Staff on hospital, hotel and office sites lose hours carrying small goods between buildings. They need a wheeled delivery robot with a touch screen. It carries parcels along corridors and paved paths, and people load it by hand from either side.

The buyer is an integrator who fits each robot to one customer's site. They change the loading heights with hand tools, reach the battery without stripping the body, and may add a light closing sheet over the goods. The site's mapping relies on one scanner model, which must see all round and keep its heading.

This is a premium product: reliability comes before price. The maker is a small robotics firm with a machine shop and a sheet-metal bench. At this volume it can't pay for moulds or press tools, and two fitters do all the assembly.

Rain splashes, wet floors and drinks spilt among the goods are normal.

| Need | Target or limit |
|---|---|
| Volume | 40 a year |
| Payload | 30 kg: three parcels of 10 kg, each 450 x 350 x 120 mm |
| Speed on the flat | at least 1.3 m/s |
| Empty mass | at most 90 kg |
| Length, width, height, screen in any position | at most 1,150 x 800 x 1,600 mm |
| Ground | 20 mm thresholds, ramps of 1 in 12 |
| Stair edges | stops from full speed before an axle reaches the edge |
| Running time | 6 h, driving half of it |
| Supply | 36 V; the site's chargers give 42 V, 10 A, with a pilot contact |
| Screen | faces a user up to 70° to either side of straight ahead |
| Emergency stop | within reach at both ends, to ISO 13850 |
| Scanner | 103 mm across, 78 high; central 1/4-20 screw, two dowels 88.9 mm apart |

The designer's answer:

**What the floor asks of the wheels**

I size the running gear at the brief's limits: 90 kg empty plus 30 kg of goods is 120 kg, or 294 N a wheel on four wheels.

The threshold settles the wheel size. A 125 mm castor needs a push of 1.08 times its load to climb 20 mm, but a 330 mm wheel needs only 0.54. So two driven wheels with castors lose. Four steered wheels lose too: each 330 x 84 tyre sweeps a circle of 341 mm, which leaves 118 mm between them in 800 mm of width, and steering adds four more drives. I take four fixed, driven wheels and steer by running the sides at different speeds. The price is tyre scrub.

Scrub sets the torque. With a track of 584, a wheelbase of 620 and a friction of 0.7, each wheel needs 0.7 x 294 N x 310/426 x 0.165 m = 25 N m to turn on the spot. At a friction of 1.0 it is 35. On the threshold the rear pair pushes 319 N, or 26 N m each. The ramp asks under 6.

Motors in the base would need a shaft or chain across moving suspension, so the motors go in the hubs. The bought motor gives 5.3 N m from an 18 mm stack. Driving directly, it would need a stack of about 80 mm in a 60 mm rim. A 5:1 planetary set makes it 24 N m rated and 50 peak at the wheel. Turns and thresholds last seconds, so they may use the peak. At 520° a second the robot does 1.5 m/s. A spring-applied brake of 3.2 N m on the rotor holds 16 N m at the wheel.

**Springs, and a knock against a kerb**

Each spring has 5.3 N/mm and is squeezed from 140 to 116 mm, so it carries 127 N; four carry 52 kg of sprung mass. The payload adds 74 N each and sinks the body 14 mm, which leaves 26 of the 40 mm of upward travel.

The hard case is a kerb struck at full speed. I estimate 3.3 kN on one wheel, still to be tested. With two plain rods 34 mm apart, the push acts 122 mm outboard of the nearer one: about 15 kN on that rod and 12 kN on the other, which no slim rod survives. So a size 25 profile rail with a long carriage guides each wheel. The tyre runs 160 mm from it, so the knock gives 530 N m against a static rating of 560. With the direct push added, 530/560 + 3.3/32.7 = 1.05, so the guide is overloaded. This stays open: measure the knock and fit a larger guide before release.

The same knock bends the hollow axle where the carrier clamps its 14 mm square: 3.3 kN x 39 mm over 339 mm³ is about 380 MPa. Steel 42CrMo4 at 30 HRC yields near 700 MPa, so the plain section carries that. The sharp step where the square ends still needs a radius and a fatigue sum.

A 12 mm rod beside the rail guides nothing. A soft polyurethane bush rubs on it with about 20 N, an estimate to be tested, and damps the spring.

Carriers, brackets and feet are milled from 6061, and the rail's column from 7075. Sleeves, collars and hub parts are turned. At 80 or 160 of each a year, bar stock and a few fixtures beat any casting pattern.

**A bay with two open sides**

Loading from both sides leaves only the ends for structure. A welded frame would need a jig and straightening. I stand four sawn 30 x 30 profiles between a 5 mm deck and a 5 mm roof plate, with one M6 screw in each end. If someone leans on the roof with 200 N, each post end sees 50 N x 245 mm = 12 N m, or about 820 N on its screw.

Three parcels get three levels: a mat at 380 mm and shelves at 566 and 719. The least entry heights are 182, 141 and 128 mm. Shelves screw to tapped rails of 17 mm pitch, so the integrator moves them with a hex key. A shelf is 2 mm 5052. In a bend a parcel could slide off a plain edge and hit someone, so both open edges are turned up into a 10 mm rim, filed round before painting to spare hands and cartons. Ten kilograms spread over the shelf gives about 41 MPa and just over 2 mm of sag. The rim cuts the top entry from 138 mm to 128, still above the parcel's 120.

The covers have many different shapes, and moulds for them can't be repaid. I print them in PA12 powder with walls of about 3 mm, split where the printer's room demands it. Jambs and corner covers fit all four corners, which saves spare parts. Flat faces and the base's side and end covers are cut and bent sheet. Four small tabs on the rear edges give a closing sheet something to rest on.

**A head that turns round a still scanner**

A fixed screen can't face both sides, and a second screen adds mass and wiring. Turning the whole head would swing the scanner too. So a fixed tube carries the scanner, and a 55 mm sleeve turns round it on two 30 x 47 x 9 bearings with the screen.

About 3 kg at 0.18 m is 0.1 kg m². Reaching 72° a second in 0.2 s takes 0.6 N m. The worm motor gives 1.8 N m, or 3.2 after a 2:1 gear pair and its losses. The worm holds the screen without a brake. A clutch slips at 5 N m, which is 26 N pushed on the screen's edge, so nobody strips a tooth. A pin in a slot ends the turn at 78° each way.

Tilt is set by hand. A 2 kg screen about 80 mm ahead of its pivot asks 1.6 N m, and a 20 N press low on the glass adds 3.5. Friction washers under disc springs should hold about 7, to be tested.

**Current, water and stopping**

The 36 V, 28 Ah battery holds 1,008 Wh, or 168 W over 6 h. Electronics, lights and held brakes take about 90 W. Rolling at 1.5 m/s takes roughly 75 W, half the time. The charging socket stays dead until the charger's pilot contact closes a relay.

The battery stands on a bridge over the motor drivers, under a gasketed hatch in the bay's floor. Raised 190 mm, its underside clears the sill, and its handle at 540 mm passes below the lower shelf's underside at 564. Printed housings wall the wheels' spray off from the electrics, and upstands keep spills out of the deck's cable slots.

Each wheel has one 8 mm cable, which leaves through the axle and stands in an arch of 43.5 mm radius, so it rolls as the wheel rises. The screen's and scanner's cables run inside the mast.

Stop buttons at both ends open a two-channel loop that drops the contactors and brakes. Sensors under the brows watch the floor at least 880 mm ahead of the leading axle, with the body sunk under its payload. The motor drivers cap the speed at 1.4 m/s. The brakes give 4 x 16 N m / 0.165 m = 388 N, so on the flat 120 kg stops in 0.30 m, plus 0.14 m for a 100 ms watchdog.

**Order of work**

Feet, rods and bench-built guide struts go on the floor plate first, then horn covers, springs, electrics and base covers. The deck closes the base with its posts already on. Wheels come complete from the bench. Roof plate and mast follow, then body covers, end panels and liners. Battery, hatch and shelves go in from the side, and screen and scanner come last.

**Against the brief**

- Volume: met for tooling; no piece needs a mould or a press tool of its own. Whether two fitters manage 40 a year isn't shown; the first build must be timed.
- Payload and parcels: met; the tightest entry is 128 mm high, above the top shelf's rim, and 544 mm long at floor level.
- Speed: met. The motors reach 1.5 m/s; held to 1.4 for the stair edges, the robot has 0.1 over, and the sums made at 1.5 err on the safe side.
- Mass: I start from 70 kg, but the pieces add up to about 80 without cables. Met on paper, to be weighed. It is heavier than I want, and the rails and housings are the reason.
- Size: met. With the screen turned and tilted to its worst, 1,045 x 708 x 1,427 mm.
- Thresholds and ramps: met on paper, using peak torque; to be tested.
- Stair edges: met on paper in the dry, to be tested. At 1.5 m/s a stop takes 0.50 m on the flat, watchdog included, but 0.61 m down a 1 in 12 ramp. Sensors that look 0.58 m ahead would miss there, and a site map alone is too weak a guard against a fall. Hence the drivers' limit and the longer view: down the ramp 120 kg x 1.4² / (2 x 290 N) = 0.41 m, plus 0.14 for the watchdog, is 0.55 of the 0.88 m in view, and the rest gives sensors, relays and brakes just over 0.2 s to act. All this needs a grip of 388/1,177 = 0.33, which a wet floor may not give; if wet stops overrun, the sensors must look farther.
- Running time: about 130 W on average, met on paper with a new battery; to be tested. At 80% of its capacity it gives only 134 W, so its replacement age must be set.
- Supply: met. The battery is 36 V, and the charging socket takes 42 V and 10 A with a pilot contact.
- Screen: met, 78° each way.
- Emergency stop: both ends have one, 818 mm high; ISO 13850 is still to be assessed, and the yellow ground it asks for behind them isn't in the model yet.
- Scanner: met; the drum's top takes its screw and its dowels 88.9 mm apart. It is the highest piece and doesn't turn with the screen.
- Splashes and spills: to be tested.
- Price: not costed.

**To do next**

All three hold up the release.

1. With the drivers' limit set, time loaded stops at an edge, on the flat and downhill, dry and wet, with the robot roped against a fall.
2. Drive tight bends with 10 kg on the top shelf, and on the mat, where the sill stands only 2 mm proud and may need a rim.
3. Measure the knock of a kerb on one wheel, and fit a larger guide to suit.

design.py (build123d, millimetres) builds the pieces and their assembly, and ends with product, the parts list, where each made piece names the folder of its shop programs. Its other words: bodies: what moves as one, the first standing still; joins: how the copies of a body hold; joints: a tree, each at 0 in the pose drawn; stops: copies that meet at the end of a range; couples: gears, screws, belts and cables; rolls: how it runs on the floor; springs: their two ends; cables: drawn only; order: each copy with the way it comes from, and how far; show: about six seconds of the product at work; along: threaded on before the wire is fixed; carries: the load of its use; yearly: how many are made in a year; spec: the ratings, loads, sizes and flows of such a product; drives: what moves each axis; tools: tool points with their payload; unit: two parts of one bought reducer or screw. Part 1 of 5:

FILE: design.py
"""Delivery robot: four sprung hub-motor wheels, an open cargo body, a mast with screen, eyes and lidar. The front faces -y."""
import functools
import math

from build123d import *


# Running gear
TRACK, WHEELBASE = 584, 620
BASE_Y = 16  # the base's middle lies behind the body's
TYRE_D, TYRE_W = 330, 84
AXLE_Z = TYRE_D / 2
BUMP, DROOP = 40, 6  # wheel travel up and down from where the springs carry the empty robot

# Wheel, along its axle from the tyre's middle, outboard positive
BEAD_D, RIM_W, FLANGE_D, FLANGE_T = 178, 60, 200, 4  # 7 inch rim
WELL_D, WELL_W = 164, (-20, 16)
BEAD_GRIP, BEAD_PINCH = 2, 1  # the tyre is stretched over its seat, and pinched by each flange
DISC_W, DISC_T, SHELL_BORE = -22, 3, 158
ROTOR_D, ROTOR_BORE, STATOR_D, STATOR_BORE = 142, 131, 130, 92
STACK_W, STACK, END_TURNS, SLOTS = -6, 18, 5, 27
BEARING_D, AXLE_D, BEARING_T, BEARING_RACE = 40, 17, 12, 24.4  # bearing 6203
OUTER_BEARING_D, OUTER_BEARING_BORE, OUTER_BEARING_T, OUTER_BEARING_RACE = 37, 25, 7, 28.8  # bearing 6805
ROTOR_BEARING_D, ROTOR_BEARING_T, ROTOR_BEARING_RACE = 26, 5, 19.9  # bearing 6803
INNER_BEARING_W, OUTER_BEARING_W = -14, 49
ROTOR_BEARING_W, ROTOR_BEARING_SPAN = 13, 12  # set apart, the rotor's bearings hold the overhung magnets against their own pull
SEAT_GRIP, END_FLOAT = 0.02, 0.1  # turning outer rings sit in N7 seats
ROTOR_SEAT_GRIP = 0.01  # M7, for the rotor bearings' thin rings
SEAL_D, SEAL_BORE, SEAL_T = 35, 22, 7
WEB_W, WEB_T = 9, 3
AXLE_COLLAR_W, STATOR_BOSS_W, STATOR_BOSS_D, BOSS_SLOT = 10, 0, 34, 12  # the stator hub sits on the axle's collar, under the middle of the stack
BRAKE_D, BRAKE_BORE, BRAKE_T, BRAKE_PCD, BRAKE_BOSS_D, BRAKE_FLATS = 80, 46, 16, 64, 40, 36
BRAKE_HUB_T, BRAKE_PILOT_H, BRAKE_PILOT_BORE = 9, 2.5, 42
BELL_D, BELL_NECK_D, BELL_W, BELL_T = 146, 133, 31.5, 2.5
BELL_RELIEF_D, BELL_RELIEF, BELL_STEP_T = 134, 2, 3  # behind the magnets' shoulder the bell stands clear of the stator's teeth
SUN_D, SUN_FLANGE_D, SUN_PCD, RING_BORE, RING_D, RING_PCD = 24, 42, 34, 120, 136, 129  # module 1: 24 and 120 teeth, 5 to 1
GEARS_W, GEARS_T, DOME_D, DOME_W = 35, 10, 152, 49
ENCODER_BORE, ENCODER_D, READER_R, READER_SCREWS, READER_H = 48, 56, 34, 20, 7.2
AXLE_SQUARE, AXLE_GRIP, AXLE_BORE, WHEEL_CABLE_D, CABLE_EXIT_D = 14, 36, 10, 8, 8
KEY, KEY_L, KEY_W, KEY_SEAT, KEY_ROOM = 6, 10, 4, 3.5, 2.8  # DIN 6885 A, for a shaft of 22
CIRCLIP_T, CIRCLIP_GROOVE, CIRCLIP_DEPTH = 1, 1.1, 0.4  # DIN 471, 16 and 17
COVER_PCD, SPIGOT_W, O_RING_W, O_RING_BORE, O_RING_CORD = 167, 22, 26, 154.8, 2
HUB_CAP_D, HUB_CAP_W, HUB_CAP_PCD = 176, 62, 144
TREAD_BLOCKS, TREAD_DEPTH, SIDEWALL_RIB = 60, 3, 1

# Suspension module, outboard from the guide rod
ROD_X, SPRING_ROD_X = 170, -34
ROD_D, SPRING_ROD_D, ROD_PLAY = 12, 16, 0.07  # the chrome takes 0.02 of the play
BUSH_D, BUSH_L, BUSH_GRIP, ROD_ROOM = 18, 6, 0.3, 15  # a soft bush rubs on the guide rod and damps the spring
MODULE_W, NECK_W = 52, 28
UPRIGHT_X0, UPRIGHT_X1, ARM_X, ARM_TIP = 21, 44, 77, 16
BOSS_X1 = 83
FOOT_Z, LOWER_ARM_Z, UPPER_ARM_Z, EAR_Z, MODULE_TOP = 122, 130, 257, 263, 270
CARRIER_Z, LOBE_Z, CLAMP_Z, AXLE_CAP_Z, FORK_Z = 139, 182, 171.5, 200, 237
LOBE_R, SPRING_LOBE_R, UPRIGHT_CHAMFER = 17, 16, 3
UPRIGHT_HOLE, UPRIGHT_HOLE_D, UPRIGHT_HOLE_DEPTH = (32.5, 157), 3, 2
CLAMP_SCREWS = [(66, -18.5), (66, 18.5)]
FOOT_SCREWS, SOCKET_W = [(-16, -9), (-16, 9)], 28
FOOT_DOWELS, DOWEL_D, FOOT_DOWEL_L = [(-16, 0), (11.5, 0)], 6, 16  # they set the guide rod under the carrier
BRACKET_SCREWS = [(32.5, -20.5), (32.5, 20.5)]
SLIDE_L, SLIDE_D, SLIDE_SEAT, SLIDE_BORE, SLIDE_FLANGE_T = 110, 23, 24, 18, 3  # it guides the spring and runs clear of the rod
BUMP_STOP_H, SPRING_COLLAR_T, SPRING_PILOT_D, SPRING_PILOT_H = 9, 4, 24, 3
SPRING_D, SPRING_WIRE, SPRING_COILS, SPRING_FREE = 32, 3.6, 14, 140  # 5.3 N/mm, 128 N as fitted

# Linear guide beside each module: rail and long carriage have the sizes of ISO 12090-1, size 25, and the rail is ordered with half its hole pitch
GUIDE_X, GUIDE_Y, GUIDE_Z = 132, 239, 192  # the middle of the rail's seat, from the base's middle
GUIDE_L, GUIDE_W, GUIDE_H, GUIDE_WAIST, GUIDE_PITCH, GUIDE_HOLES, GUIDE_THREAD = 160, 23, 22, 16.6, 30, 5, 12
CARRIAGE_L, CARRIAGE_BLOCK, CARRIAGE_W, CARRIAGE_H, CARRIAGE_GAP, CARRIAGE_HOLES, CARRIAGE_THREAD = 104.6, 78.6, 48, 40, 5.5, (35, 50), 8
CARRIAGE_Z, PAD_T, PAD_TOP, SHELF_Z = 172, 10, 205, 155  # the carrier's pad for the carriage, and the underside of its spring seat
COLUMN_W, COLUMN_T, COLUMN_NECK, COLUMN_LIP, COLUMN_R, COLUMN_END = 28, 20, 14, 3, 6, 19
COLUMN_FOOT, COLUMN_HEAD, COLUMN_FOOT_SCREWS, COLUMN_HEAD_SCREWS = (-28, 46), 30, (-4, 22), (-12, 22)
COLUMN_DOWELS, COLUMN_DOWEL_D = (-19, 38), 8  # they set the wheel's toe, and take the twist of a knock

# Wheel housing and cable loop
HOUSING_X, HOUSING_Y, HOUSING_END, HOUSING_T = 97.5, 205, 328.2, 2
HOUSING_SCREWS, DRAINS, DRAIN_D, WEEP_HOLES, WEEP_D = [(92.5, 245), (128, 200)], [(108, 262), (169, 343)], 10, [(0, -305), (0, 305)], 3.5
NICHE_X, NICHE_W, NICHE_Z0, NICHE_Z1 = 65, 40, 230, 342
CLIP_Z, CLIP_W, CLIP_T, CLIP_SCREW, STAY_SCREWS_X, STAY_T = 238, 10, 1.2, 12, (-45, -31), 6
GLAND_X, GLAND_THREAD, GLAND_H, LOOP_Z = 83, 16, 23, 268  # the loop's arch springs at LOOP_Z, and rolls up by half the wheel's travel

# Base; y from the base's middle
PLATE_T, SHEET_T, BEND_R = 5, 1.2, 2
FLOOR_Z, DECK_Z, CEILING_Z = 82, 370, 865
FLOOR_TOP, DECK_TOP, CEILING_TOP = FLOOR_Z + PLATE_T, DECK_Z + PLATE_T, CEILING_Z + PLATE_T
BASE_X, BASE_END, END_COVER_X = 160, 318, 100
HORN = [(112, BASE_END), (169, 361), (214, 311), (187, 283)]
HORN_TOP, HORN_BLEND, WINDOW_X, WINDOW_Z0, WINDOW_Z1 = 332, 25, 150, 118, 278
HORN_SCREWS = [(107, 309), (197, 312)]
HORN_SEAM_Z, HORN_SEAM = 88, 0.6
SIDE_BEND_Y, SIDE_FLANGE_Y, COVER_FLANGE = 256, 204, 22
SIDE_COVER_SCREWS = [(BASE_X - 14, y) for y in (-170, 170)]
END_COVER_SCREWS = [(x, BASE_END - 14) for x in (-75, 75)]
GRIP_L, GRIP_H, GRIP_Z = 190, 44, 240
PROFILE = 30  # 30 x 30 light profile, slot 6
PROFILE_CORE, PROFILE_CELL, PROFILE_CELL_AT = 5, 4.4, 11.6
SERVICE_OPENING, HATCH_T, HATCH_SCREWS = (200, 480), 1.2, [(114, 85), (70, 254)]  # under the mat
HATCH_GASKET_W, HATCH_GASKET_T, HATCH_GASKET_FREE = 20, 2, 3
PULL, PULL_AT, PULL_DEPTH, PULL_FLANGE = (80, 36), (0, -190), 16, 6
HARNESS_Z, COVER_SLOT_Z, COVER_SLOT, DECK_SLOT, RISER_SLOT = 347, 349, (70, 20), (70, 24), (44, 22)  # ways for cables
HARNESS_LEADS, VENT_LEADS = [(-24, 4.5), (-11, 4), (0, 6)], [(-16, 3), (0, 4.5), (16, 2.5)]  # lane and diameter of each
GROMMET_T, GROMMET_LIP, SILL_LEAD_Z, SILL_LEAD_HOLE = 1.5, 2.5, 352, 6
UPSTAND_T, UPSTAND_FLANGE, HARNESS_UPSTAND_H, VENT_UPSTAND_H, VENT_KNEE, VENT_LEAN = 2, 5, 40, 90, 6, 36  # they keep spills out of the deck's slots
FILTER_T, FILTER_SQUEEZE, FILTER_SLIT = 10, 0.3, 0.5  # the vent's filter

# Body; the pieces are drawn at its +x, +y corner
BODY_X, BODY_Y, BODY_Z0, BODY_Z1 = 250, 377, 333, 956
CHAMFER, CORNER_R, TUCK_R, TUCK_Z = 52, 100, 65, 385
CORE_X = BODY_X - CHAMFER
WALL, SEAM = 3, 0.3
LOWER_SEAM_Z, UPPER_SEAM_Z, BROW_Z = 404, 847, 909
JAMB_Z0, JAMB_Z1 = 436, 815  # the surround is printed in four sections
LIP_Y, LIP_X, LIP_Z0, LIP_Z1 = 383, 182, 338, 880
PANEL_Y, PANEL_T, PANEL_X, PANEL_Z0, PANEL_Z1, PANEL_R = 350.5, 1.5, 148, 345, 850, 32
GRILLE_Z1, GRILLE_HOLE, GRILLE_PITCH, GRILLE_RISE, GRILLE_COLUMNS, GRILLE_ROWS, GRILLE_ROW_Z = 788, 3, 6, 5.2, 48, 80, 365
BROW_Y, BROW_X, CHIN_Z = 410, 150, 287
ROOF_Y, ROOF_T, MAT_T = 255, 3, 2
CEILING_T, CEILING_Y, CEILING_LAP, ROOF_RIB, MOTOR_LAND_Y = 1, 274, 10, (48, 80), -185  # a sheet closes the roof plate's windows
ROOF_GASKET_T, ROOF_GASKET_FREE, LEDGE_W, LEDGE_SCREWS = 1.5, 2, 17, [(-70, 245), (70, 245)]
LEDGE_Z = BODY_Z1 - ROOF_T - ROOF_GASKET_T
BAY_X, BAY_Y, BAY_Z0, BAY_Z1 = 207, 312, 382, 861
MOUTH_X, MOUTH_Y, MOUTH_Z0, MOUTH_Z1 = 254, 324, 288, 908
BAY_CORNER_LOW, BAY_CORNER_HIGH = 40, 21
FRAME_X, FRAME_Y, FRAME_FLANGE_X, FRAME_FLANGE_Y = 203, 345, 183, 268
BODY_POST = (178, 330)
FRAME_SCREWS = [(191, 60), (191, 235)]
CORNER_SCREWS_Z, LINER_SCREWS_Z = (480, 771), (450, 800)
CHIN_SCREWS = [(-70, 342), (70, 342)]
HEAD_SCREWS = [(-120, 333), (120, 333)]
CAP_SCREWS = [(-140, 320), (140, 320)]
PANEL_SCREW_X, PANEL_SCREWS_Z = 142, (520, 731)
STUD_X, STUDS_Z, HEAD_STUDS = 142.5, (451, 752), [(-45, 844), (45, 844)]  # flush studs behind the front panels
LINER_T = 1.2
LINER_Y = BODY_POST[1] - PROFILE / 2 - LINER_T
RAIL_X, RAIL_W, RAIL_T, RAIL_Z0, RAIL_Z1 = 149, 38, 8, 419, 839
RAIL_HOLE_Z, RAIL_PITCH, RAIL_ROWS, RAIL_COLUMNS = 429, 17, 24, 14
RAIL_FLUTE_W, RAIL_FLUTE_DEPTH, RAIL_RIM = 6, 6, 1.5  # two flutes in its back lighten the rail
SHELF_X, SHELF_T, SHELF_FLANGE, SHELF_RIM, SHELF_SCREW_Z, SHELF_ROWS = 205, 2, 43, 10, 33, (10, 19)
LIGHT_W, TOP_LIGHT_W, LIGHT_T, STRIP_W, STRIP_T, CHANNEL_DEPTH = 16, 12, 5, 8, 2, 2.2
POST_LIGHT_L, TOP_LIGHT_L, SILL_LIGHT_L, FRONT_LIGHT_L, LIGHT_LEAD_Y = 396, 520, 480, 288, 210
POST_LIGHT_TAPER = 12
TAB_Z, LAMP_AT, LAMP_D, LAMP_STEM, LAMP_STEM_H = (432, 826), (215, 178, CEILING_Z), 38, 14, 12
FRONT_LEAD = (20, PANEL_Z0 + 1 + LIGHT_W / 2)
STOP_BUTTON = (115, 818)
REAR_STOP_BUTTON = (0, 818)
REAR_BUTTONS = [(-100, 818), (100, 818)]  # reset and brake release
FAR_CAMERA, NEAR_CAMERA, CAMERA_SEAT = (110, 20), (82, 14), 11
BROW_POCKET, BROW_POCKET_DEPTH = [(48, -10, 3), (58, 10, 3)], 2
DROP_X, DROP_D, DROP_L, DROP_REACH = 22, 12, 12, 1220  # each beam meets the floor in a tyre's track, 890 or more ahead of the axle
FAN, FAN_SCREWS, FAN_Z, SPEAKER_Z = 60, 50, 760, 700

# Mast and head
MAST_Y, MAST_D, MAST_BORE, TUBE_D, TUBE_BORE = -305, 55, 45, 32, 24
MAST_BEARING_BORE, MAST_BEARING_D, MAST_BEARING_T, MAST_BEARING_RACE = 30, 47, 9, 35.2  # bearing 6906
MAST_FOOT_D, MAST_FOOT_PCD, TUBE_Z0, SLEEVE_Z0, SLEEVE_Z1, TUBE_Z1 = 58, 45, 886, 918, 1268, 1288
COLLAR_D, COLLAR_SPIGOT, COLLAR_BORE, COLLAR_Z1 = 62, 60, 55.6, 972
COLLAR_SEAL_Z, COLLAR_SEAL_CORD, COLLAR_GROOVE_D, COLLAR_GROOVE_W = 965, 1.5, 57.6, 2
SEAL_LEAD, SEAL_LEAD_ANGLE = 2, 15  # the collar's O-ring goes on over the sleeve's top end, ISO 3601-2
MODULE, GEAR_TEETH, PINION_TEETH, GEAR_Z, GEAR_T, GEAR_HUB_T, GEAR_BORE, BACKLASH = 1.5, 56, 28, 925, 10, 9, 54, 0.1
GEAR_HUB, CLUTCH_D, CLUTCH_SEAT, CLUTCH_Z0, CLUTCH_Z1 = 72, 30, 21, 916, 946
PAN_STOP_R, PAN_STOP_L, PAN_STOP_DEPTH, STOP_FLANGE_D, STOP_FLANGE_Z, STOP_SLOT_W, STOP_SLOT_Z = 33.5, 22, 8, 82, 904, 6.4, 910
HOME_D, HOME_L, HOME_NUT_FLATS, HOME_NUT_T = 5, 24, 7, 2.5
DOG = {5: (3.5, 2.5), 6: (4, 3)}  # diameter and length of a set screw's point, ISO 4028
PINION_Y = MAST_Y + MODULE * (GEAR_TEETH + PINION_TEETH) / 2
MOTOR_FACE_Z, MOTOR_SHAFT, MOTOR_SCREWS = 912, 8, [(x, y) for x in (-15, 15) for y in (-13, 35)]
MOTOR_BRIDGE_SCREWS = [(-43, 11), (43, 11)]
PAN, PAN_REACH, TILT, TILT_RANGE = 4, 78, 22, (-3, 20)
PIVOT_Y, PIVOT_Z, BLOCK_X, BLOCK_H, BLOCK_Y0, BLOCK_SCREWS_Z = -18, 1208, 38, 48, -39, 16
LUG_R, LUG_T, LUG_SCREWS, FRICTION_D, FRICTION_T, STOP_PIN_R, STOP_PIN_D = 25, 16, 28, 26, 1, 17, 5
LUG_WEB, LUG_BORE, WASHER_T, PIVOT_THREAD, LOCK_SCREW_X = 4, 18, 1.6, 10.5, 33
DISC_SPRING_T, DISC_SPRING_FREE, DISC_SPRING_FITTED = 0.9, 1.25, 1  # DIN 2093 A 16: 970 N as fitted
FOOT_SLOT, WINDOW_H, WINDOW_Y = 18, 16, 3
SCREEN_W, SCREEN_T, SCREEN_SPLIT, SCREEN_WALL, SCREEN_TOP, SCREEN_BOTTOM = 378, 28, 12, 2.5, 131, -139
GLASS_W, GLASS_H, DISPLAY_RIM, DISPLAY_T = 320, 186, 4, 6
PIVOT_UP, PIVOT_BACK = 80, 62  # from the middle of the glass
BUTTON_D, BUTTON_PITCH, BUTTON_V = 17, 38, -108
SCREEN_SCREWS = [(u, v) for u in (-177, 177) for v in (-115, 108)] + [(-90, 112), (90, 112)]
SCREEN_LIGHT_L, SCREEN_LIGHT_W, SCREEN_LIGHT_V = 158, 8, -15
DRUM_D, DRUM_BORE, DRUM_Z0, DRUM_Z1, DRUM_PCD, LIDAR_Z = 108, 102, 1292, 1345, 72, 1349
EYE_ANGLE, EYE_Z, EYE_PITCH, EYE_COLUMNS, EYE_ROWS, EYE_DOT_D, EYE_R, EYE_BOARD = 21, 1319, 7, 3, 4, 4.4, 43, (27, 44)
LIDAR_D, LIDAR_H, LIDAR_BASE, LIDAR_WINDOW, LIDAR_DOWELS = 103, 78, 19, 42, 88.9

# Electrics: a unit is length, width, height and the number of its sockets
BOARD_T, STANDOFF_H, EAR_T, SOCKET_DEPTH = 1.6, 8, 3, 6
BATTERY, BATTERY_KEY, BATTERY_SCREWS, HANDLE_H = (190, 260, 115), 20, [(-65, -142), (65, 142)], 30
BRIDGE_T, BRIDGE_X, BRIDGE_FOOT_X, BRIDGE_Y, BRIDGE_TOP, BRIDGE_LEG, BRIDGE_ARCH = 3, 109, 135, 155, 205, 40, 182
BRIDGE_SCREWS = [(x, y) for x in (-125, 125) for y in (-135, 135)]
CRADLE_T, CRADLE_WALL, CRADLE_PLAY, CRADLE_LEAD, CRADLE_SCREW = 20, 7, 0.5, 5, (30, 134)
DRIVER, DRIVERS_AT = (150, 100, 38, 5), [(0, -90), (0, 90)]
RESERVE, RESERVES_AT = (110, 60, 35, 1), [(0, 0)]
CONTACTOR, CONTACTORS_AT = (56, 50, 60, 3), [(50, 219), (-50, 219)]
FUSE, FUSES_AT = (60, 24, 24, 2), [(-50, 178)]
BRANCH_FUSE, BRANCH_FUSES_AT = (60, 24, 24, 4), [(50, 178)]
SAFETY_RELAY, SAFETY_RELAYS_AT = (80, 45, 24, 7), [(44, 270)]
CHARGE_RELAY, CHARGE_RELAYS_AT = (45, 30, 28, 3), [(-50, 265)]
CONVERTER, CONVERTERS_AT = (70, 50, 32, 1), [(-50, -268), (50, -268)]
POWER_BOARD, POWER_BOARD_AT = (140, 70), (0, -200)
POWER_SOCKETS = [(x, 26) for x in (-52, -38, -22, -3, 17, 35, 52)] + [(x, -26) for x in (-50, -22, 0, 22, 48)]
COMPUTER, COMPUTERS_AT = (130, 110, 45, 9), [(0, 110)]
CONTROL_BOARD, CONTROL_BOARD_AT = (120, 110), (0, -35)
CONTROL_SOCKETS = [(x, -47) for x in (-38, -22, -2, 20, 38)] + [(-20, 47), (20, 47), (-38, -37)]
LOOP_SOCKETS = [(-4, 47), (9, 47)]
DROP_SOCKETS = [(-24, -37), (28, -37), (-40, 47), (40, 47)]
SIDE_SOCKETS, EYE_SOCKET = [(53, y) for y in range(-25, 26, 10)], (0, 12)
ANTENNAS_AT = [(-125, 170), (125, 170)]
MAIN_SWITCH, CHARGE_SOCKET, SONAR = (45, 240), (-45, 240), (60, 140)

PITCH = {3: 0.5, 4: 0.7, 5: 0.8, 6: 1.0, 8: 1.25}
CLEARANCE = {3: 3.4, 4: 4.5, 5: 5.5, 6: 6.6, 8: 9.0}
CLINCH_HOLE = {5: 6.4}  # for self-clinching nuts
LEAD_IN = 0.5
PILOT = {2.9: 2.3, 4.2: 3.3}  # for tapping screws in PA12
X, Y, Z = Vector(1, 0, 0), Vector(0, 1, 0), Vector(0, 0, 1)
CUT, KEEP = Mode.SUBTRACT, Mode.INTERSECT
ON_END = (Align.CENTER, Align.CENTER, Align.MIN)


# ---------------------------------------------------------------- features

def across(axis, at):
    """The sketch plane across an axis: (y, z) across x, (x, z) across y, (x, y) across z."""
    return {"x": Plane.YZ.offset(at), "y": Plane.XZ.offset(-at), "z": Plane.XY.offset(at)}[axis]


def outline(corners):
    """A sketch through corners (u, v), or (u, v, radius) where they are rounded."""
    with BuildSketch() as sketch:
        Polygon(*[corner[:2] for corner in corners], align=None)
        for u, v, radius in [corner for corner in corners if len(corner) == 3]:
            fillet(sketch.vertices().sort_by_distance((u, v, 0))[0], radius)
    return sketch.sketch


def both_sides(half):
    """The corners of one side, followed by their mirror image."""
    return half + [(-u, *rest) for u, *rest in half[::-1]]


def both_ends(half):
    return half + [(u, -v, *rest) for u, v, *rest in half[::-1]]


def oblong(length, width, radius, at=(0, 0)):
    with BuildSketch() as sketch:
        with Locations(at):
            if 2 * radius < min(length, width):
                RectangleRounded(length, width, radius)
            else:
                SlotOverall(max(length, width), min(length, width), rotation=90 * (width > length))
    return sketch.sketch


def slot(size, grow=0, at=(0, 0)):
    return oblong(size[0] + 2 * grow, size[1] + 2 * grow, size[0], at)


def folded(line, thickness, radius):
    """The section of a sheet whose face runs along line, with its metal on the left; a point may name its own inner radius."""
    with BuildSketch() as sketch:
        points, radii = [Vector(*p[:2]) for p in line], [p[2] if len(p) == 3 else radius for p in line]
        ways = [(b - a).normalized() for a, b in zip(points, points[1:])]
        face, back = [], []
        for point, r, before, after in zip(points, radii, ways[:1] + ways, ways + ways[-1:]):
            turn = before.cross(after).Z
            inner = point + Z.cross(before + after) * (thickness / (1 + before.dot(after)))
            bent = abs(turn) > 1e-6
            face.append((point.X, point.Y) + (r + thickness * (turn > 0),) * bent)
            back.append((inner.X, inner.Y) + (r + thickness * (turn < 0),) * bent)
        add(outline(face + back[::-1]))
    return sketch.sketch


def prism(axis, start, end, shape, mode=Mode.ADD):
    sketch = outline(shape) if isinstance(shape, list) else shape
    extrude(across(axis, start) * sketch, amount=end - start, dir={"x": X, "y": Y, "z": Z}[axis], mode=mode)


def lofted(axis, sections, mode=Mode.ADD):
    loft([across(axis, at) * outline(corners) for at, corners in sections], ruled=True, mode=mode)


def turned(profile, mode=Mode.ADD):
    """A profile (radius, z) revolved about z."""
    revolve(Plane.XZ * outline(profile), Axis.Z, mode=mode)


def block(x0, x1, y0, y1, z0, z1, mode=Mode.ADD):
    with Locations(((x0 + x1) / 2, (y0 + y1) / 2, (z0 + z1) / 2)):
        Box(abs(x1 - x0), abs(y1 - y0), abs(z1 - z0), mode=mode)


def pad(place, sketch, start, end, mode=Mode.ADD):
    """A sketch extruded along the z axis of a place on a slanted face."""
    plane = Plane(place)
    extrude(plane.offset(start) * sketch, amount=end - start, dir=plane.z_dir, mode=mode)


def seats(way, points):
    return [Plane(point, z_dir=way).location for point in points]


def level(points, z):
    return [(x, y, z) for x, y in points]


def circle(diameter, count, z, start=0):
    angles = [math.radians(start + 360 * k / count) for k in range(count)]
    return [(diameter / 2 * math.cos(a), diameter / 2 * math.sin(a), z) for a in angles]


def four(*points):
    return [(sx * x, sy * y) for x, y in points for sy in (-1, 1) for sx in (-1, 1)]


def on_base(points):
    return [(x, y + BASE_Y) for x, y in points]


def bosses(diameter, length, way, points, mode=Mode.ADD):
    with Locations(*seats(way, points)):
        Cylinder(diameter / 2, length, align=ON_END, mode=mode)


def holes(diameter, depth, way, points):
    bosses(diameter, depth, way, points, CUT)


def tapped(size, depth, way, points):
    """Blind threads, drilled three pitches deeper."""
    holes(size, depth, way, points)
    holes(size - PITCH[size], depth + 3 * PITCH[size], way, points)


def countersunk(size, depth, way, points):
    """Holes for ISO 10642 screws."""
    head = 2.24 * size
    holes(CLEARANCE[size], depth, way, points)
    with Locations(*seats(way, points)):
        Cone(head / 2, size / 2, (head - size) / 2, align=ON_END, mode=CUT)


def lead_in(diameter, way, points):
    """A chamfer at the mouth of a seat."""
    with Locations(*seats(way, points)):
        Cone(diameter / 2 + LEAD_IN, diameter / 2, LEAD_IN, align=ON_END, mode=CUT)


def mirrored(piece, about=Plane.YZ):
    with BuildPart() as other:
        add(mirror(piece, about, mode=Mode.PRIVATE))
    return other.part


def nested(turn, piece):
    """A long cover as it lies across the printer's room."""
    with BuildPart() as lying:
        add(turn * piece)
    return lying.part


def make_ring(bore, diameter, height):
    with BuildPart() as ring:
        Cylinder(diameter / 2, height, align=ON_END)
        Hole(bore / 2)
    return ring.part


# ---------------------------------------------------------------- body covers

SLANT = math.sqrt(0.5)
NEST_CORNER, NEST_END, NEST_CAP = Rot(41, 0, 0), Rot(0, 0, 40), Rot(0, 40, 0)
SILL = Vector(BAY_X - MOUTH_X, 0, BAY_Z0 - MOUTH_Z0).normalized()
REVEAL = Vector(MOUTH_X - BAY_X, MOUTH_Y - BAY_Y, 0).normalized()
LIGHT_EDGE = 9.5 * SLANT
POST_LIGHT = Plane((BODY_X - LIGHT_EDGE, BODY_Y - CHAMFER + LIGHT_EDGE, (LOWER_SEAM_Z + UPPER_SEAM_Z) / 2), x_dir=Z, z_dir=X + Y).location
SILL_LIGHT = Plane(Vector(BAY_X, 0, BAY_Z0) - SILL * 34, x_dir=Y, z_dir=Y.cross(SILL)).location
FRONT_LIGHT = Plane((0, PANEL_Y + PANEL_T, FRONT_LEAD[1]), x_dir=X, z_dir=Y).location
LINTEL = Plane((BAY_X + 21, 0, BAY_Z1 + 21), x_dir=Y, z_dir=X - Z).location
TOP_LIGHT = Plane((BODY_X - TOP_LIGHT_W / 2, 0, BODY_Z1 - CHAMFER), x_dir=Y, z_dir=X).location
TABS = [Plane(Vector(BAY_X, BAY_Y, z) + REVEAL * 28, x_dir=REVEAL, z_dir=REVEAL.cross(Z)).location for z in TAB_Z]
NEAR_CAMERA_AT = Plane((0, LIP_Y - 15, LIP_Z1 - 15), x_dir=X, z_dir=Y - Z).location
FAR_CAMERA_AT = Plane((0, BROW_Y - 10, BROW_Z + 24), x_dir=X, z_dir=(0, 2, 0.9)).location
BROW_UNDERSIDE = Plane((0, LIP_Y + 12.5, BROW_Z - 11), x_dir=-X, z_dir=(0, 22, -25)).location
DROP_MOUTHS = [(BROW_UNDERSIDE * Pos(-side * DROP_X, 0, -BROW_POCKET_DEPTH)).position for side in (-1, 1)]
DROP_BEAMS = [Plane(mouth, z_dir=Vector(side * TRACK / 2, DROP_REACH, 0) - mouth).location * Pos(0, 0, -2) for side, mouth in zip((-1, 1), DROP_MOUTHS)]
BAY_SENSOR = (44, 18)


def corner_y(z):
    """How far the body reaches along y at a height in its top corner."""
    return BODY_Y - CORNER_R + math.sqrt(CORNER_R ** 2 - max(z - BODY_Z1 + CORNER_R, 0) ** 2)


@functools.cache
def hull(inset):
    """A quarter of the cargo body, or of the room inside its wall."""
    with BuildPart() as body:
        prism("x", CORE_X - 60, BODY_X - inset,
              [(-10, BODY_Z0 + inset), (BODY_Y - inset, BODY_Z0 + inset), (BODY_Y - inset, BODY_Z1 - inset, CORNER_R - inset), (-10, BODY_Z1 - inset)])
        rim = body.faces().sort_by(Axis.X)[-1].edges().filter_by(lambda edge: edge.center().Y > 0 and edge.center().Z > LOWER_SEAM_Z)
        chamfer(rim, CHAMFER - inset * (2 - 2 * SLANT))
        for angle, reach in ((0, BODY_X), (45, (CORE_X + BODY_Y) * SLANT)):  # sides and corners tuck in at the bottom
            with BuildSketch(Plane.XZ.rotated((0, 0, angle))):
                with Locations((reach - TUCK_R, TUCK_Z)):
                    Rectangle(2 * TUCK_R, 2 * TUCK_R, align=(Align.MIN, Align.MAX))
                    Circle(TUCK_R - inset, mode=CUT)
            extrude(amount=500, both=True, mode=CUT)
    return body.part


def front_view(inset):
    """The outline of the black surround, seen from the front."""
    low = 0.41 * inset
    return both_sides([(CORE_X - 37 - low, BODY_Z0 + inset, 20), (CORE_X - inset, BODY_Z0 + 33 + low, 36 - inset), (CORE_X - inset, BODY_Z1 + 10)])


@functools.cache
def opening(wall):
    """The bevelled side opening, or the back of its frame."""
    def mouth(y, z0, z1, low, high, r_low, r_high):
        y, z0, z1 = y + wall, z0 - 2.2 * wall, z1 + 1.4 * wall
        return [(-20, z0), (y - low, z0, r_low), (y, z0 + low, r_low), (y, z1 - high, r_high), (y - high, z1, r_high), (-20, z1)]
    with BuildPart() as funnel:
        lofted("x", [(BAY_X, mouth(BAY_Y, BAY_Z0, BAY_Z1, BAY_CORNER_LOW + wall, BAY_CORNER_HIGH + wall / 2, 15, 15)),
                     (MOUTH_X, mouth(MOUTH_Y, MOUTH_Z0, MOUTH_Z1, 86 + wall, 34 + wall / 2, 40, 30))])
    return funnel.part


@functools.cache
def side_skin():
    """The silver frame round half an opening, before it is parted."""
    with BuildPart() as skin:
        add(hull(0))
        add(hull(WALL), mode=CUT)
        prism("y", -20, BROW_Y, front_view(-SEAM / 2), CUT)
        add(opening(0), mode=CUT)
    return skin.part


def light_lead(place, along):
    return (place * Pos(along, 0, 0)).position


def top_light_seat():
    """A flat on the opening's top edge; the lead passes between shoulder and frame."""
    pad(TOP_LIGHT, oblong(TOP_LIGHT_L + 1, 2 * TOP_LIGHT_W, 1), 0, TOP_LIGHT_W, CUT)


@functools.cache
def make_shoulder():
    """Half of a roof shoulder: the halves meet in the middle."""
    ledge = LEDGE_Z
    with BuildPart() as shoulder:
        add(side_skin())
        block(0, MOUTH_X, 0, BROW_Y, UPPER_SEAM_Z + SEAM, BODY_Z1 + 1, KEEP)
        prism("y", 0, ROOF_Y - 1, [(FRAME_FLANGE_X, ledge), (FRAME_FLANGE_X, ledge - WALL), (CORE_X + 5.5, ledge - WALL), (CORE_X + 2.5, ledge)])
        for x, y in FRAME_SCREWS:  # posts down to the roof plate
            prism("y", y - 1.5, y + 1.5,
                  [(x, ledge - 1), (x, CEILING_TOP + 20), (x + 9, CEILING_TOP + 20), (CORE_X + 28, BODY_Z1 - 30), (CORE_X + 2, ledge - 1)])
        bosses(12, ledge - CEILING_TOP, Z, level(FRAME_SCREWS, CEILING_TOP))
        holes(PILOT[4.2], 14, Z, level(FRAME_SCREWS, CEILING_TOP))
        holes(5, 10, -Z, level(FRAME_SCREWS, ledge))  # heat-set inserts M4
        top_light_seat()
    return shoulder.part


def make_corner_cover():
    post_x, post_y = BODY_POST[0] + PROFILE / 2, BODY_POST[1]
    screws = [(post_x, post_y, z) for z in CORNER_SCREWS_Z]
    with BuildPart() as cover:
        for _, _, z in screws:  # lugs that reach the post
            prism("z", z - 6, z + 6,
                  [(post_x, post_y - 6), (post_x + 18, post_y - 6), (BODY_X - 9, post_y + 2), (BODY_X - 24, post_y + 17), (post_x, post_y + 6)])
        add(side_skin())
        block(0, MOUTH_X, 0, BROW_Y, LOWER_SEAM_Z + SEAM, UPPER_SEAM_Z - SEAM, KEEP)
        holes(PILOT[4.2], 16, X, screws)
        holes(4, 14, -X, [light_lead(POST_LIGHT, 0) + X * 4])
    return nested(NEST_CORNER, cover.part)


@functools.cache
def make_lower_corner():
    """A lower corner with half of the sill's rim: the halves meet in the middle."""
    with BuildPart() as corner:
        add(side_skin())
        block(BASE_X + 2, MOUTH_X, 0, BROW_Y, BODY_Z0 - 1, LOWER_SEAM_Z - SEAM, KEEP)
        bosses(12, DECK_Z - BODY_Z0 - 1, -Z, level(FRAME_SCREWS, DECK_Z))
        holes(PILOT[4.2], 14, -Z, level(FRAME_SCREWS, DECK_Z))
    return corner.part


@functools.cache
def opening_frame():
    """The black bevel inside an opening: printed in quarters."""
    with BuildPart() as frame:
        add(opening(WALL))
        add(opening(0), mode=CUT)
        add(hull(WALL + SEAM), mode=KEEP)
    return frame.part


@functools.cache
def make_upper_frame():
    with BuildPart() as frame:
        add(opening_frame())
        block(0, MOUTH_X, 0, BROW_Y, (BAY_Z0 + BAY_Z1) / 2, BODY_Z1, KEEP)
        bosses(LAMP_D + 4, WALL, Z, [LAMP_AT])
        bosses(LAMP_STEM + 8, 19, Z, [LAMP_AT])
        block(0, FRAME_X + 0.5, 0, FRAME_FLANGE_Y, CEILING_Z, BODY_Z1, CUT)
        block(FRAME_FLANGE_X, BAY_X, 0, FRAME_FLANGE_Y, BAY_Z1, CEILING_Z)
        holes(CLEARANCE[4], 5, Z, level(FRAME_SCREWS, BAY_Z1))
        pad(LINTEL, oblong(*BAY_SENSOR, 3), -6, 1, CUT)
        holes(LAMP_D + 0.6, CEILING_Z - BAY_Z1, -Z, [LAMP_AT])
        holes(LAMP_STEM + 0.4, 25, Z, [LAMP_AT])
        top_light_seat()
    return frame.part


@functools.cache
def make_lower_frame():
    with BuildPart() as frame:
        add(opening_frame())
        block(0, MOUTH_X, 0, BROW_Y, BODY_Z0, (BAY_Z0 + BAY_Z1) / 2, KEEP)
        prism("y", 0, FRAME_FLANGE_Y, [(FRAME_FLANGE_X, DECK_TOP), (BAY_X + 2, DECK_TOP), (BAY_X, BAY_Z0), (FRAME_FLANGE_X, BAY_Z0)])
        holes(CLEARANCE[4], 8, -Z, level(FRAME_SCREWS, BAY_Z0))
        holes(9, 4, -Z, level(FRAME_SCREWS, BAY_Z0))
        holes(4, 12, -X, [light_lead(SILL_LIGHT, LIGHT_LEAD_Y) + X * 4])
    return frame.part


def panel_outline(grow):
    x, z0, z1 = PANEL_X + grow, PANEL_Z0 - grow, PANEL_Z1 + grow
    return both_sides([(x - 8, z0, 6), (x, z0 + 8, 6), (x, z1, PANEL_R + grow)])


def recess(wall, mode):
    """The bevelled recess for the front and rear panels, or the back of its wall."""
    x, z0, z1 = LIP_X + 1.4 * wall, LIP_Z0 - wall, LIP_Z1 + 1.4 * wall
    lip = both_sides([(x - 31, z0, 22), (x, z0 + 30, 25), (x, z1, PANEL_R + 10 + wall)])
    throat = panel_outline(1.4 * wall)
    prism("y", PANEL_Y - wall, LIP_Y - 30, throat, mode)
    lofted("y", [(LIP_Y - 30, throat), (LIP_Y, lip)], mode=mode)


def end_plan(z, knee_x, front, radius, inset, back):
    """A level section through a surround or roof cap."""
    x = CORE_X - SEAM / 2 - inset
    return z, both_sides([(x, back), (x, corner_y(z + inset) - 0.5 * inset), (knee_x - 0.5 * inset, front - inset, radius - inset)])


def surround_body(inset, back, mode):
    spring = BODY_Z1 - CORNER_R
    sections = [end_plan(spring - inset, CORE_X - 8, LIP_Y, 10, inset, back), end_plan(LIP_Z1 - 7, CORE_X - 12, LIP_Y, 14, inset, back),
                end_plan(LIP_Z1 + 7 + inset / 3, CORE_X - 22, LIP_Y, 24, inset, back), end_plan(BROW_Z, BROW_X, BROW_Y - 2 - inset / 2, 40, inset, back)]
    prism("z", BODY_Z0, spring - inset, sections[0][1], mode)
    lofted("z", sections, mode=mode)
    prism("y", back - 1, BROW_Y, front_view(SEAM / 2 + inset - 0.01), KEEP)


@functools.cache
def surround():
    """The black frame round an end panel, before it is parted."""
    back = PANEL_Y - WALL
    with BuildPart() as room:
        surround_body(WALL, back - 1, Mode.ADD)
        recess(WALL, CUT)
    with BuildPart() as frame:
        surround_body(0, back, Mode.ADD)
        add(room.part, mode=CUT)
        recess(0, CUT)
        prism("y", back - 1, PANEL_Y, oblong(2 * PANEL_X - 24, PANEL_Z1 - PANEL_Z0 - 24, PANEL_R - 12, (0, (PANEL_Z0 + PANEL_Z1) / 2)), CUT)
    return frame.part


def make_jamb():
    post_x, post_y = BODY_POST[0] - PROFILE / 2, BODY_POST[1]
    panel_screws = [(PANEL_SCREW_X, PANEL_Y, z) for z in PANEL_SCREWS_Z]
    with BuildPart() as jamb:
        add(surround())
        block(0, BODY_X, 0, BROW_Y, JAMB_Z0, JAMB_Z1, KEEP)
        for z in CORNER_SCREWS_Z:  # lugs beside the post
            block(post_x - WALL, post_x, post_y - 8, PANEL_Y + 12, z - 12, z + 12)
        holes(CLEARANCE[4], WALL, -X, [(post_x, post_y, z) for z in CORNER_SCREWS_Z])
        bosses(10, 14, -Y, panel_screws)
        holes(PILOT[4.2], 14, -Y, panel_screws)
        for z in STUDS_Z + tuple(JAMB_Z0 + JAMB_Z1 - z for z in STUDS_Z):  # the jamb fits either way up
            prism("y", PANEL_Y - WALL, PANEL_Y, slot((3.6, 12), at=(STUD_X, z)), CUT)
    return jamb.part


def camera_screws(place, size, depth):
    return [place * Pos(side * (size[0] / 2 + 7), 0, -depth) for side in (-1, 1)]


def camera_seat(place, size):
    """A bevelled slot for a camera's nose, with a pad behind it for the screws."""
    pad(place, oblong(size[0] + 24, size[1] + 5, 3), -CAMERA_SEAT, -2)
    pad(place, slot(size, 0.3), -CAMERA_SEAT - 1, 5, CUT)
    loft([Plane(place).offset(rise - 1.5) * slot(size, 0.3 + rise) for rise in (0, 3)], ruled=True, mode=CUT)
    with Locations(*camera_screws(place, size, CAMERA_SEAT)):
        Cylinder(PILOT[2.9] / 2, 8.5, align=ON_END, mode=CUT)


def make_surround_head():
    with BuildPart() as head:
        add(surround())
        pad(BROW_UNDERSIDE, oblong(2 * BROW_POCKET[1][0] + 6, 24, 3), -BROW_POCKET_DEPTH - 6, -1)
        pad(BROW_UNDERSIDE, outline(both_sides(BROW_POCKET)), -BROW_POCKET_DEPTH, 1, CUT)
        with Locations(*DROP_BEAMS):
            Cylinder(DROP_D / 2 + 0.15, 2 * DROP_L, mode=CUT)
        block(-BODY_X, BODY_X, 0, BROW_Y + 1, JAMB_Z1, BROW_Z - SEAM, KEEP)
        for x, y in HEAD_SCREWS:  # lugs on the roof plate
            prism("x", x - 7, x + 7,
                  [(y - 7, CEILING_TOP), (LIP_Y - 12, CEILING_TOP), (LIP_Y - 1.5, LIP_Z1 + 1), (LIP_Y - 1.5, CEILING_TOP + 16), (y - 7, CEILING_TOP + 16)])
        holes(PILOT[4.2], 14, Z, level(HEAD_SCREWS, CEILING_TOP))
        holes(3.6, WALL, -Y, [(x, PANEL_Y, z) for x, z in HEAD_STUDS])
        camera_seat(NEAR_CAMERA_AT, NEAR_CAMERA)
    return nested(NEST_END, head.part)


def chin(cover_y):
    """The foot of a surround, which slopes back to the base's end cover at cover_y."""
    root, back = HORN[0][0] - 4, cover_y + 0.5
    flare = min(40, 1.3 * (LIP_Y - 26 - back))

    def wedge(inset):
        y = back + inset
        return [(CHIN_Z + 1.5 * inset, both_sides([(root - 4 - inset, y), (root - 3 - inset, y + 1), (root - 4 - inset, y + 2.5)])),
                (BODY_Z0 + SEAM + inset,
                 both_sides([(root - inset, y), (root + flare - 1.5 * inset, y + 0.78 * flare), (root + 30 - inset, LIP_Y - 6 - inset)]))]
    with BuildPart() as foot:
        add(surround())
        block(-BODY_X, BODY_X, 0, BROW_Y, 0, JAMB_Z0, KEEP)
        prism("z", BODY_Z0 + SEAM / 2, BODY_Z0 + WALL,
              both_sides([(root - 8, back), (root, back), (root + 10, back + 10), (BASE_X - 8, back + 10), (BASE_X - 8, LIP_Y - 8)])[1:-1])
        lofted("z", wedge(0))
        lofted("z", wedge(WALL + 0.5), mode=CUT)
        for x, y in CHIN_SCREWS:  # lugs under the deck
            prism("x", x - 6, x + 6, [(y - 5, DECK_Z), (y - 5, BODY_Z0 + 8), (PANEL_Y - 1, BODY_Z0 + 8), (PANEL_Y - 1, DECK_Z)])
        holes(PILOT[4.2], 14, -Z, level(CHIN_SCREWS, DECK_Z))
        holes(4, WALL + 1, -Y, [(-FRONT_LEAD[0], PANEL_Y, FRONT_LEAD[1])])
        holes(3, 8, Z, [(x, back + 5.5, CHIN_Z) for x, _ in CHIN_SCREWS])  # a spill that runs off the deck drains here
    return nested(NEST_END, foot.part)


def make_front_chin():
    return chin(BASE_END - BASE_Y)


def make_rear_chin():
    return chin(BASE_END + BASE_Y)


def roof_cap(front):
    """The brow over a surround. The front one holds the mast's collar and a camera."""
    rows = [(BROW_Z, 0), (BROW_Z + 16, 6), (BROW_Z + 32, 13.5), (BODY_Z1 - 6, 20), (BODY_Z1 - 2, 26), (BODY_Z1, 38)]
    with BuildPart() as cap:
        lofted("z", [end_plan(z, BROW_X, BROW_Y - back, 40, 0, ROOF_Y) for z, back in rows])
        lofted("z", [end_plan(z - WALL, BROW_X, BROW_Y - back - WALL / 2, 40, WALL, ROOF_Y - 1) for z, back in rows], mode=CUT)
        prism("x", 1 - FRAME_FLANGE_X, FRAME_FLANGE_X - 1,  # ledge for the roof's gasket
              [(ROOF_Y - LEDGE_W, LEDGE_Z - WALL), (ROOF_Y + 4, LEDGE_Z - WALL), (ROOF_Y + 4, BODY_Z1 - 1), (ROOF_Y, BODY_Z1 - 1), (ROOF_Y, LEDGE_Z),
               (ROOF_Y - LEDGE_W, LEDGE_Z)])
        bosses(11, 9, -Z, level(LEDGE_SCREWS, LEDGE_Z))
        holes(5, 7.5, -Z, level(LEDGE_SCREWS, LEDGE_Z))  # heat-set inserts M4
        bosses(14, BODY_Z1 - 1 - CEILING_TOP, Z, level(CAP_SCREWS, CEILING_TOP))
        holes(PILOT[4.2], 14, Z, level(CAP_SCREWS, CEILING_TOP))
        if front:
            holes(COLLAR_SPIGOT + 0.3, 10, -Z, [(0, -MAST_Y, BODY_Z1)])
            camera_seat(FAR_CAMERA_AT, FAR_CAMERA)
    return nested(NEST_CAP, cap.part)


def make_front_cap():
    return roof_cap(front=True)


def make_rear_cap():
    return roof_cap(front=False)


ROOF_SCREWS = four(*FRAME_SCREWS, LEDGE_SCREWS[1])


def make_roof():
    with BuildPart() as roof:
        prism("z", 0, ROOF_T, oblong(2 * (CORE_X - SEAM), 2 * (ROOF_Y - SEAM), 1))
        countersunk(4, ROOF_T, -Z, level(ROOF_SCREWS, ROOF_T))
    return roof.part


def make_roof_gasket():
    """Closed-cell foam at its free thickness: the roof squeezes it by a quarter."""
    with BuildPart() as gasket:
        prism("z", 0, ROOF_GASKET_FREE, oblong(2 * (CORE_X - SEAM), 2 * (ROOF_Y - SEAM), 1))
        prism("z", 0, ROOF_GASKET_FREE, oblong(2 * FRAME_FLANGE_X + 2, 2 * (ROOF_Y - LEDGE_W + 1), 4), CUT)
        holes(CLEARANCE[4], ROOF_GASKET_FREE, Z, level(ROOF_SCREWS, 0))
    return gasket.part


def panel_blank(z0, z1):
    """An end panel lying flat: x across, y the height."""
    prism("z", 0, PANEL_T, panel_outline(-SEAM))
    block(-BODY_X, BODY_X, z0, z1, 0, PANEL_T, KEEP)

def grille_holes():
    return [((column - (GRILLE_COLUMNS - 0.5) / 2 + row % 2 / 2) * GRILLE_PITCH, GRILLE_ROW_Z + row * GRILLE_RISE) for row in range(GRILLE_ROWS)
            for column in range(GRILLE_COLUMNS)]


GRILLE_STUDS = [min(grille_holes(), key=lambda at: math.dist(at, (side * STUD_X, z))) for z in STUDS_Z for side in (-1, 1)]
TOP_STUDS = [(side * STUD_X, JAMB_Z0 + JAMB_Z1 - STUDS_Z[0]) for side in (-1, 1)] + HEAD_STUDS


def make_grille():
    with BuildPart() as blank:
        panel_blank(PANEL_Z0, GRILLE_Z1 - SEAM)
    perforations = [Wire.make_circle(GRILLE_HOLE / 2, Plane((x, y, 0))) for x, y in grille_holes() + [FRONT_LEAD]]
    with BuildPart() as grille:
        extrude(Face(blank.faces().sort_by(Axis.Z)[0].outer_wire(), perforations), amount=PANEL_T, dir=Z, clean=False)
    return grille.part


def make_top_panel():
    with BuildPart() as panel:
        panel_blank(GRILLE_Z1 + SEAM, PANEL_Z1)
        holes(16.2, PANEL_T, Z, [(-STOP_BUTTON[0], STOP_BUTTON[1], 0)])  # 16 mm panel hole, IEC 60947-5-1
        holes(3, PANEL_T, Z, level(TOP_STUDS, 0))
    return panel.part


def make_rear_panel():
    with BuildPart() as panel:
        panel_blank(PANEL_Z0, PANEL_Z1)
        holes(CLEARANCE[4], PANEL_T, Z, [(side * PANEL_SCREW_X, z, 0) for side in (-1, 1) for z in PANEL_SCREWS_Z])
        holes(CLEARANCE[4], PANEL_T, Z, [(x, FAN_Z + y, 0) for x, y in four((FAN_SCREWS / 2, FAN_SCREWS / 2))])
        holes(16.2, PANEL_T, Z, level(REAR_BUTTONS + [REAR_STOP_BUTTON], 0))
        with BuildSketch():
            with Locations((0, FAN_Z), (-60, 430), (0, 430), (60, 430)):
                with GridLocations(0, 7, 1, 7):
                    SlotOverall(40, 4)
        extrude(amount=PANEL_T, mode=CUT)
    return panel.part


def diffuser(length, width=LIGHT_W, radius=6):
    with BuildPart() as bar:
        prism("z", 0, LIGHT_T, oblong(length, width, radius))
        prism("z", 0, CHANNEL_DEPTH, oblong(length - 8, STRIP_W + 1, 3.5), CUT)  # channel for the strip
    return bar.part


def make_post_diffuser():
    """Its ends taper away from the opening."""
    end, half = POST_LIGHT_L / 2, LIGHT_W / 2
    with BuildPart() as bar:
        prism("z", 0, LIGHT_T, both_sides([(end - POST_LIGHT_TAPER, -half, 12), (end, half, 1.5)]))
        prism("z", 0, CHANNEL_DEPTH, oblong(POST_LIGHT_L - 2 * POST_LIGHT_TAPER - 8, STRIP_W + 1, 3.5), CUT)  # channel for the strip
    return bar.part


def make_top_diffuser():
    return diffuser(TOP_LIGHT_L, TOP_LIGHT_W, 1)


def make_sill_diffuser():
    return diffuser(SILL_LIGHT_L)


def make_front_diffuser():
    """Its lower corners follow those of the panel."""
    end, half = FRONT_LIGHT_L / 2, LIGHT_W / 2
    with BuildPart() as bar:
        prism("z", 0, LIGHT_T, both_sides([(end, -half, 1.5), (end, half, 11)]))
        prism("z", 0, CHANNEL_DEPTH, oblong(FRONT_LIGHT_L - 8, STRIP_W + 1, 3.5), CUT)  # channel for the strip
    return bar.part


def make_light_strip(length):
    with BuildPart() as strip:
        block(8 - length / 2, length / 2 - 8, -STRIP_W / 2, STRIP_W / 2, 0, STRIP_T)
    return strip.part


def make_edge_tab():
    with BuildPart() as tab:
        prism("z", 0, 4, oblong(22, 22, 2))
        prism("z", 0, 7, oblong(5, 22, 1, (-11, 0)))
    return tab.part


HOUSING_SIDE = BASE_X - SHEET_T - SEAM


@functools.cache
def make_horn_cover():
    """The cover round a suspension module, at the base's +x, +y corner."""
    (root_x, root_y), tip, heel, end = HORN
    foot_screws = level(HORN_SCREWS, FLOOR_TOP)
    face = [(end[0] + 0.5, end[1] + 0.5), heel, tip, (root_x, root_y, HORN_BLEND), (END_COVER_X, root_y)]
    lid_x, lid_y = HOUSING_SIDE - HOUSING_T, HOUSING_END - HOUSING_T + SEAM  # the lid reaches under the wheel housing's collar
    lid = [(root_x + 14, lid_y), (lid_x, lid_y), (lid_x, SIDE_BEND_Y), (HOUSING_SIDE, SIDE_BEND_Y), (HOUSING_SIDE, SIDE_BEND_Y + 1), (end[0] - 2.5, end[1] + 0.5),
           (end[0] + 1, end[1] + 3), (heel[0] - 3, heel[1]), (tip[0], tip[1] - 3)]
    with BuildPart() as cover:
        prism("z", FLOOR_Z, HORN_TOP, folded(face, WALL, 4))
        prism("z", HORN_SEAM_Z, HORN_SEAM_Z + HORN_SEAM, folded(face, HORN_SEAM, 4 + WALL - HORN_SEAM), CUT)
        prism("z", HORN_TOP - WALL, HORN_TOP, lid)
        prism("y", 250, 380, oblong(120, WINDOW_Z1 - WINDOW_Z0, 8, (WINDOW_X + 60, (WINDOW_Z0 + WINDOW_Z1) / 2)), CUT)
        bosses(13, 16, Z, foot_screws)
        x, y = HORN_SCREWS[1]
        prism("z", FLOOR_TOP, FLOOR_TOP + 16, [(x, y - 5), (heel[0] - 6, heel[1] - 4), (heel[0] - 6, heel[1] + 4), (x, y + 5)])
        x, y = HORN_SCREWS[0]
        bosses(13, DECK_Z - HORN_TOP + 30, -Z, [(x, y, DECK_Z)])
        for z in (FLOOR_TOP, HORN_TOP - 16):
            block(x - 4, x + 4, y, root_y - 1, z, z + 16)
        holes(PILOT[4.2], 14, Z, foot_screws)
        holes(PILOT[4.2], 14, -Z, [(x, y, DECK_Z)])
    return cover.part


def make_side_grip():
    """The pocket behind the slot in a side cover; its flange lies on z = 0."""
    with BuildPart() as grip:
        prism("z", -WALL, 0, oblong(GRIP_L + 24, GRIP_H + 24, 14))
        prism("z", -20, 0, oblong(GRIP_L + 5, GRIP_H + 5, 12.5))
        prism("z", -17.5, 0, oblong(GRIP_L, GRIP_H, 10), CUT)
    return grip.part


def make_mirrored_shoulder():
    return mirrored(make_shoulder())


def make_mirrored_lower_corner():
    return mirrored(make_lower_corner())


def make_mirrored_upper_frame():
    return mirrored(make_upper_frame())


def make_mirrored_lower_frame():
    return mirrored(make_lower_frame())


def make_mirrored_horn_cover():
    return mirrored(make_horn_cover())


# ---------------------------------------------------------------- wheel; z is the axle

BOSS_W = ROD_X + BOSS_X1 - TRACK / 2
AXLE_W0, AXLE_W1 = BOSS_W - AXLE_GRIP, OUTER_BEARING_W + OUTER_BEARING_T
SHOULDER_W = INNER_BEARING_W + BEARING_T
CABLE_EXIT_W = (SHOULDER_W + WEB_W) / 2
COVER_W = RIM_W / 2 + FLANGE_T
BRAKE_W = WEB_W + WEB_T
BEARING_SEAT, NOSE_W = (BEARING_D - SEAT_GRIP) / 2, ROTOR_BEARING_W - END_FLOAT
BELL_SHOULDER_W0, BELL_SHOULDER_W1 = ROTOR_BEARING_W + ROTOR_BEARING_T, ROTOR_BEARING_W + ROTOR_BEARING_SPAN
CIRCLIP_W, SUN_FLANGE_W = BELL_SHOULDER_W1 + ROTOR_BEARING_T, GEARS_W - 0.5
KEY_FLOOR, PILOT_W = SEAL_BORE / 2 - KEY_SEAT, BRAKE_W + BRAKE_PILOT_H
RING_W = GEARS_W + GEARS_T
SPIDER_W = RING_W + 0.5
CAP_SCREW_W = DOME_W + 2
BELL_RELIEF_W = STACK_W + STACK + BELL_RELIEF
BELL_STEP_W = BELL_RELIEF_W + BELL_STEP_T
BRAKE_LEAD = circle(BRAKE_PCD, 3, 0)[1][:2]
READER_AT = [(READER_R, side * READER_SCREWS / 2) for side in (-1, 1)]


def make_tyre():
    r, w, bead, heel = TYRE_D / 2, TYRE_W / 2, (BEAD_D - BEAD_GRIP) / 2, RIM_W / 2 + BEAD_PINCH
    shoulder = [(r, 6), (r - 2.5, 19), (r - 9, 31), (r - 20, w - 2.5), (r - 35, w), (r - 52, w - 3.5), (FLANGE_D / 2 + 0.5, heel)]
    with BuildPart() as tyre:
        with BuildSketch(Plane.XZ):
            with BuildLine():
                ThreePointArc(*shoulder[:3])
                ThreePointArc(*shoulder[2:5])
                ThreePointArc(*shoulder[4:])
                Polyline(shoulder[-1], (bead, heel), (bead, 0))
                Line((r, 0), shoulder[0])
                mirror(about=Plane.XZ)
            make_face()
            with Locations((r, -13), (r, 0), (r, 13)):
                Rectangle(2 * TREAD_DEPTH + 2, 3.6, mode=CUT)
            with Locations(*[(u, side * (v - SIDEWALL_RIB / 2)) for u, v in shoulder[4:6] for side in (-1, 1)]):
                Circle(SIDEWALL_RIB)
        revolve(axis=Axis.Z)
        notch = [(r + 2, 13), (r - 3.5, 13), (r - 7, 23), (r - 14, 32), (r - 26, w - 2), (r - 26, w + 2), (r + 2, w + 2)]
        sipe = [(r + 2, 0), (r - 2.5, 0), (r - 3, 13), (r + 2, 13)]
        with BuildPart(mode=Mode.PRIVATE) as grooves:
            for side, shape, step, width in ((1, notch, 0, 4.5), (-1, notch, 0.5, 4.5), (1, sipe, 0.5, 3), (-1, sipe, 0, 3)):
                extrude(Plane.XZ.rotated((0, 0, 360 * step / TREAD_BLOCKS)) * outline([(u, side * v) for u, v in shape]), amount=width / 2, both=True)
        with PolarLocations(0, TREAD_BLOCKS):
            add(grooves.part, mode=CUT)
    return tyre.part


def make_hub_shell():
    """The motor's outer housing, which is also the rim."""
    rim, floor = RIM_W / 2, DISC_W + DISC_T
    seal, boss, room, well, bead, flange = [d / 2 for d in (SEAL_D, ENCODER_BORE, SHELL_BORE, WELL_D, BEAD_D, FLANGE_D)]
    dish = [(seal + LEAD_IN, DISC_W), (bead - 12, DISC_W), (bead - 3, -COVER_W), (flange - 1, -COVER_W), (flange, 1 - COVER_W), (flange, -rim)]
    tyre_seat = [(bead, -rim), (bead, WELL_W[0]), (well, WELL_W[0]), (well, WELL_W[1]), (bead, WELL_W[1]), (bead, rim - 0.6), (bead - 0.6, rim)]
    motor_room = [(room + 0.6, rim), (room, rim - 1.5), (room, floor), (boss, floor), (boss, SHOULDER_W)]
    bearing_seat = [(BEARING_SEAT + LEAD_IN, SHOULDER_W), (BEARING_SEAT, SHOULDER_W - LEAD_IN), (BEARING_SEAT, INNER_BEARING_W)]
    with BuildPart() as shell:
        turned(dish + tyre_seat + motor_room + bearing_seat + [(seal, INNER_BEARING_W), (seal, DISC_W + LEAD_IN)])
        tapped(4, 10, -Z, circle(COVER_PCD, 6, rim, 30))
    return shell.part
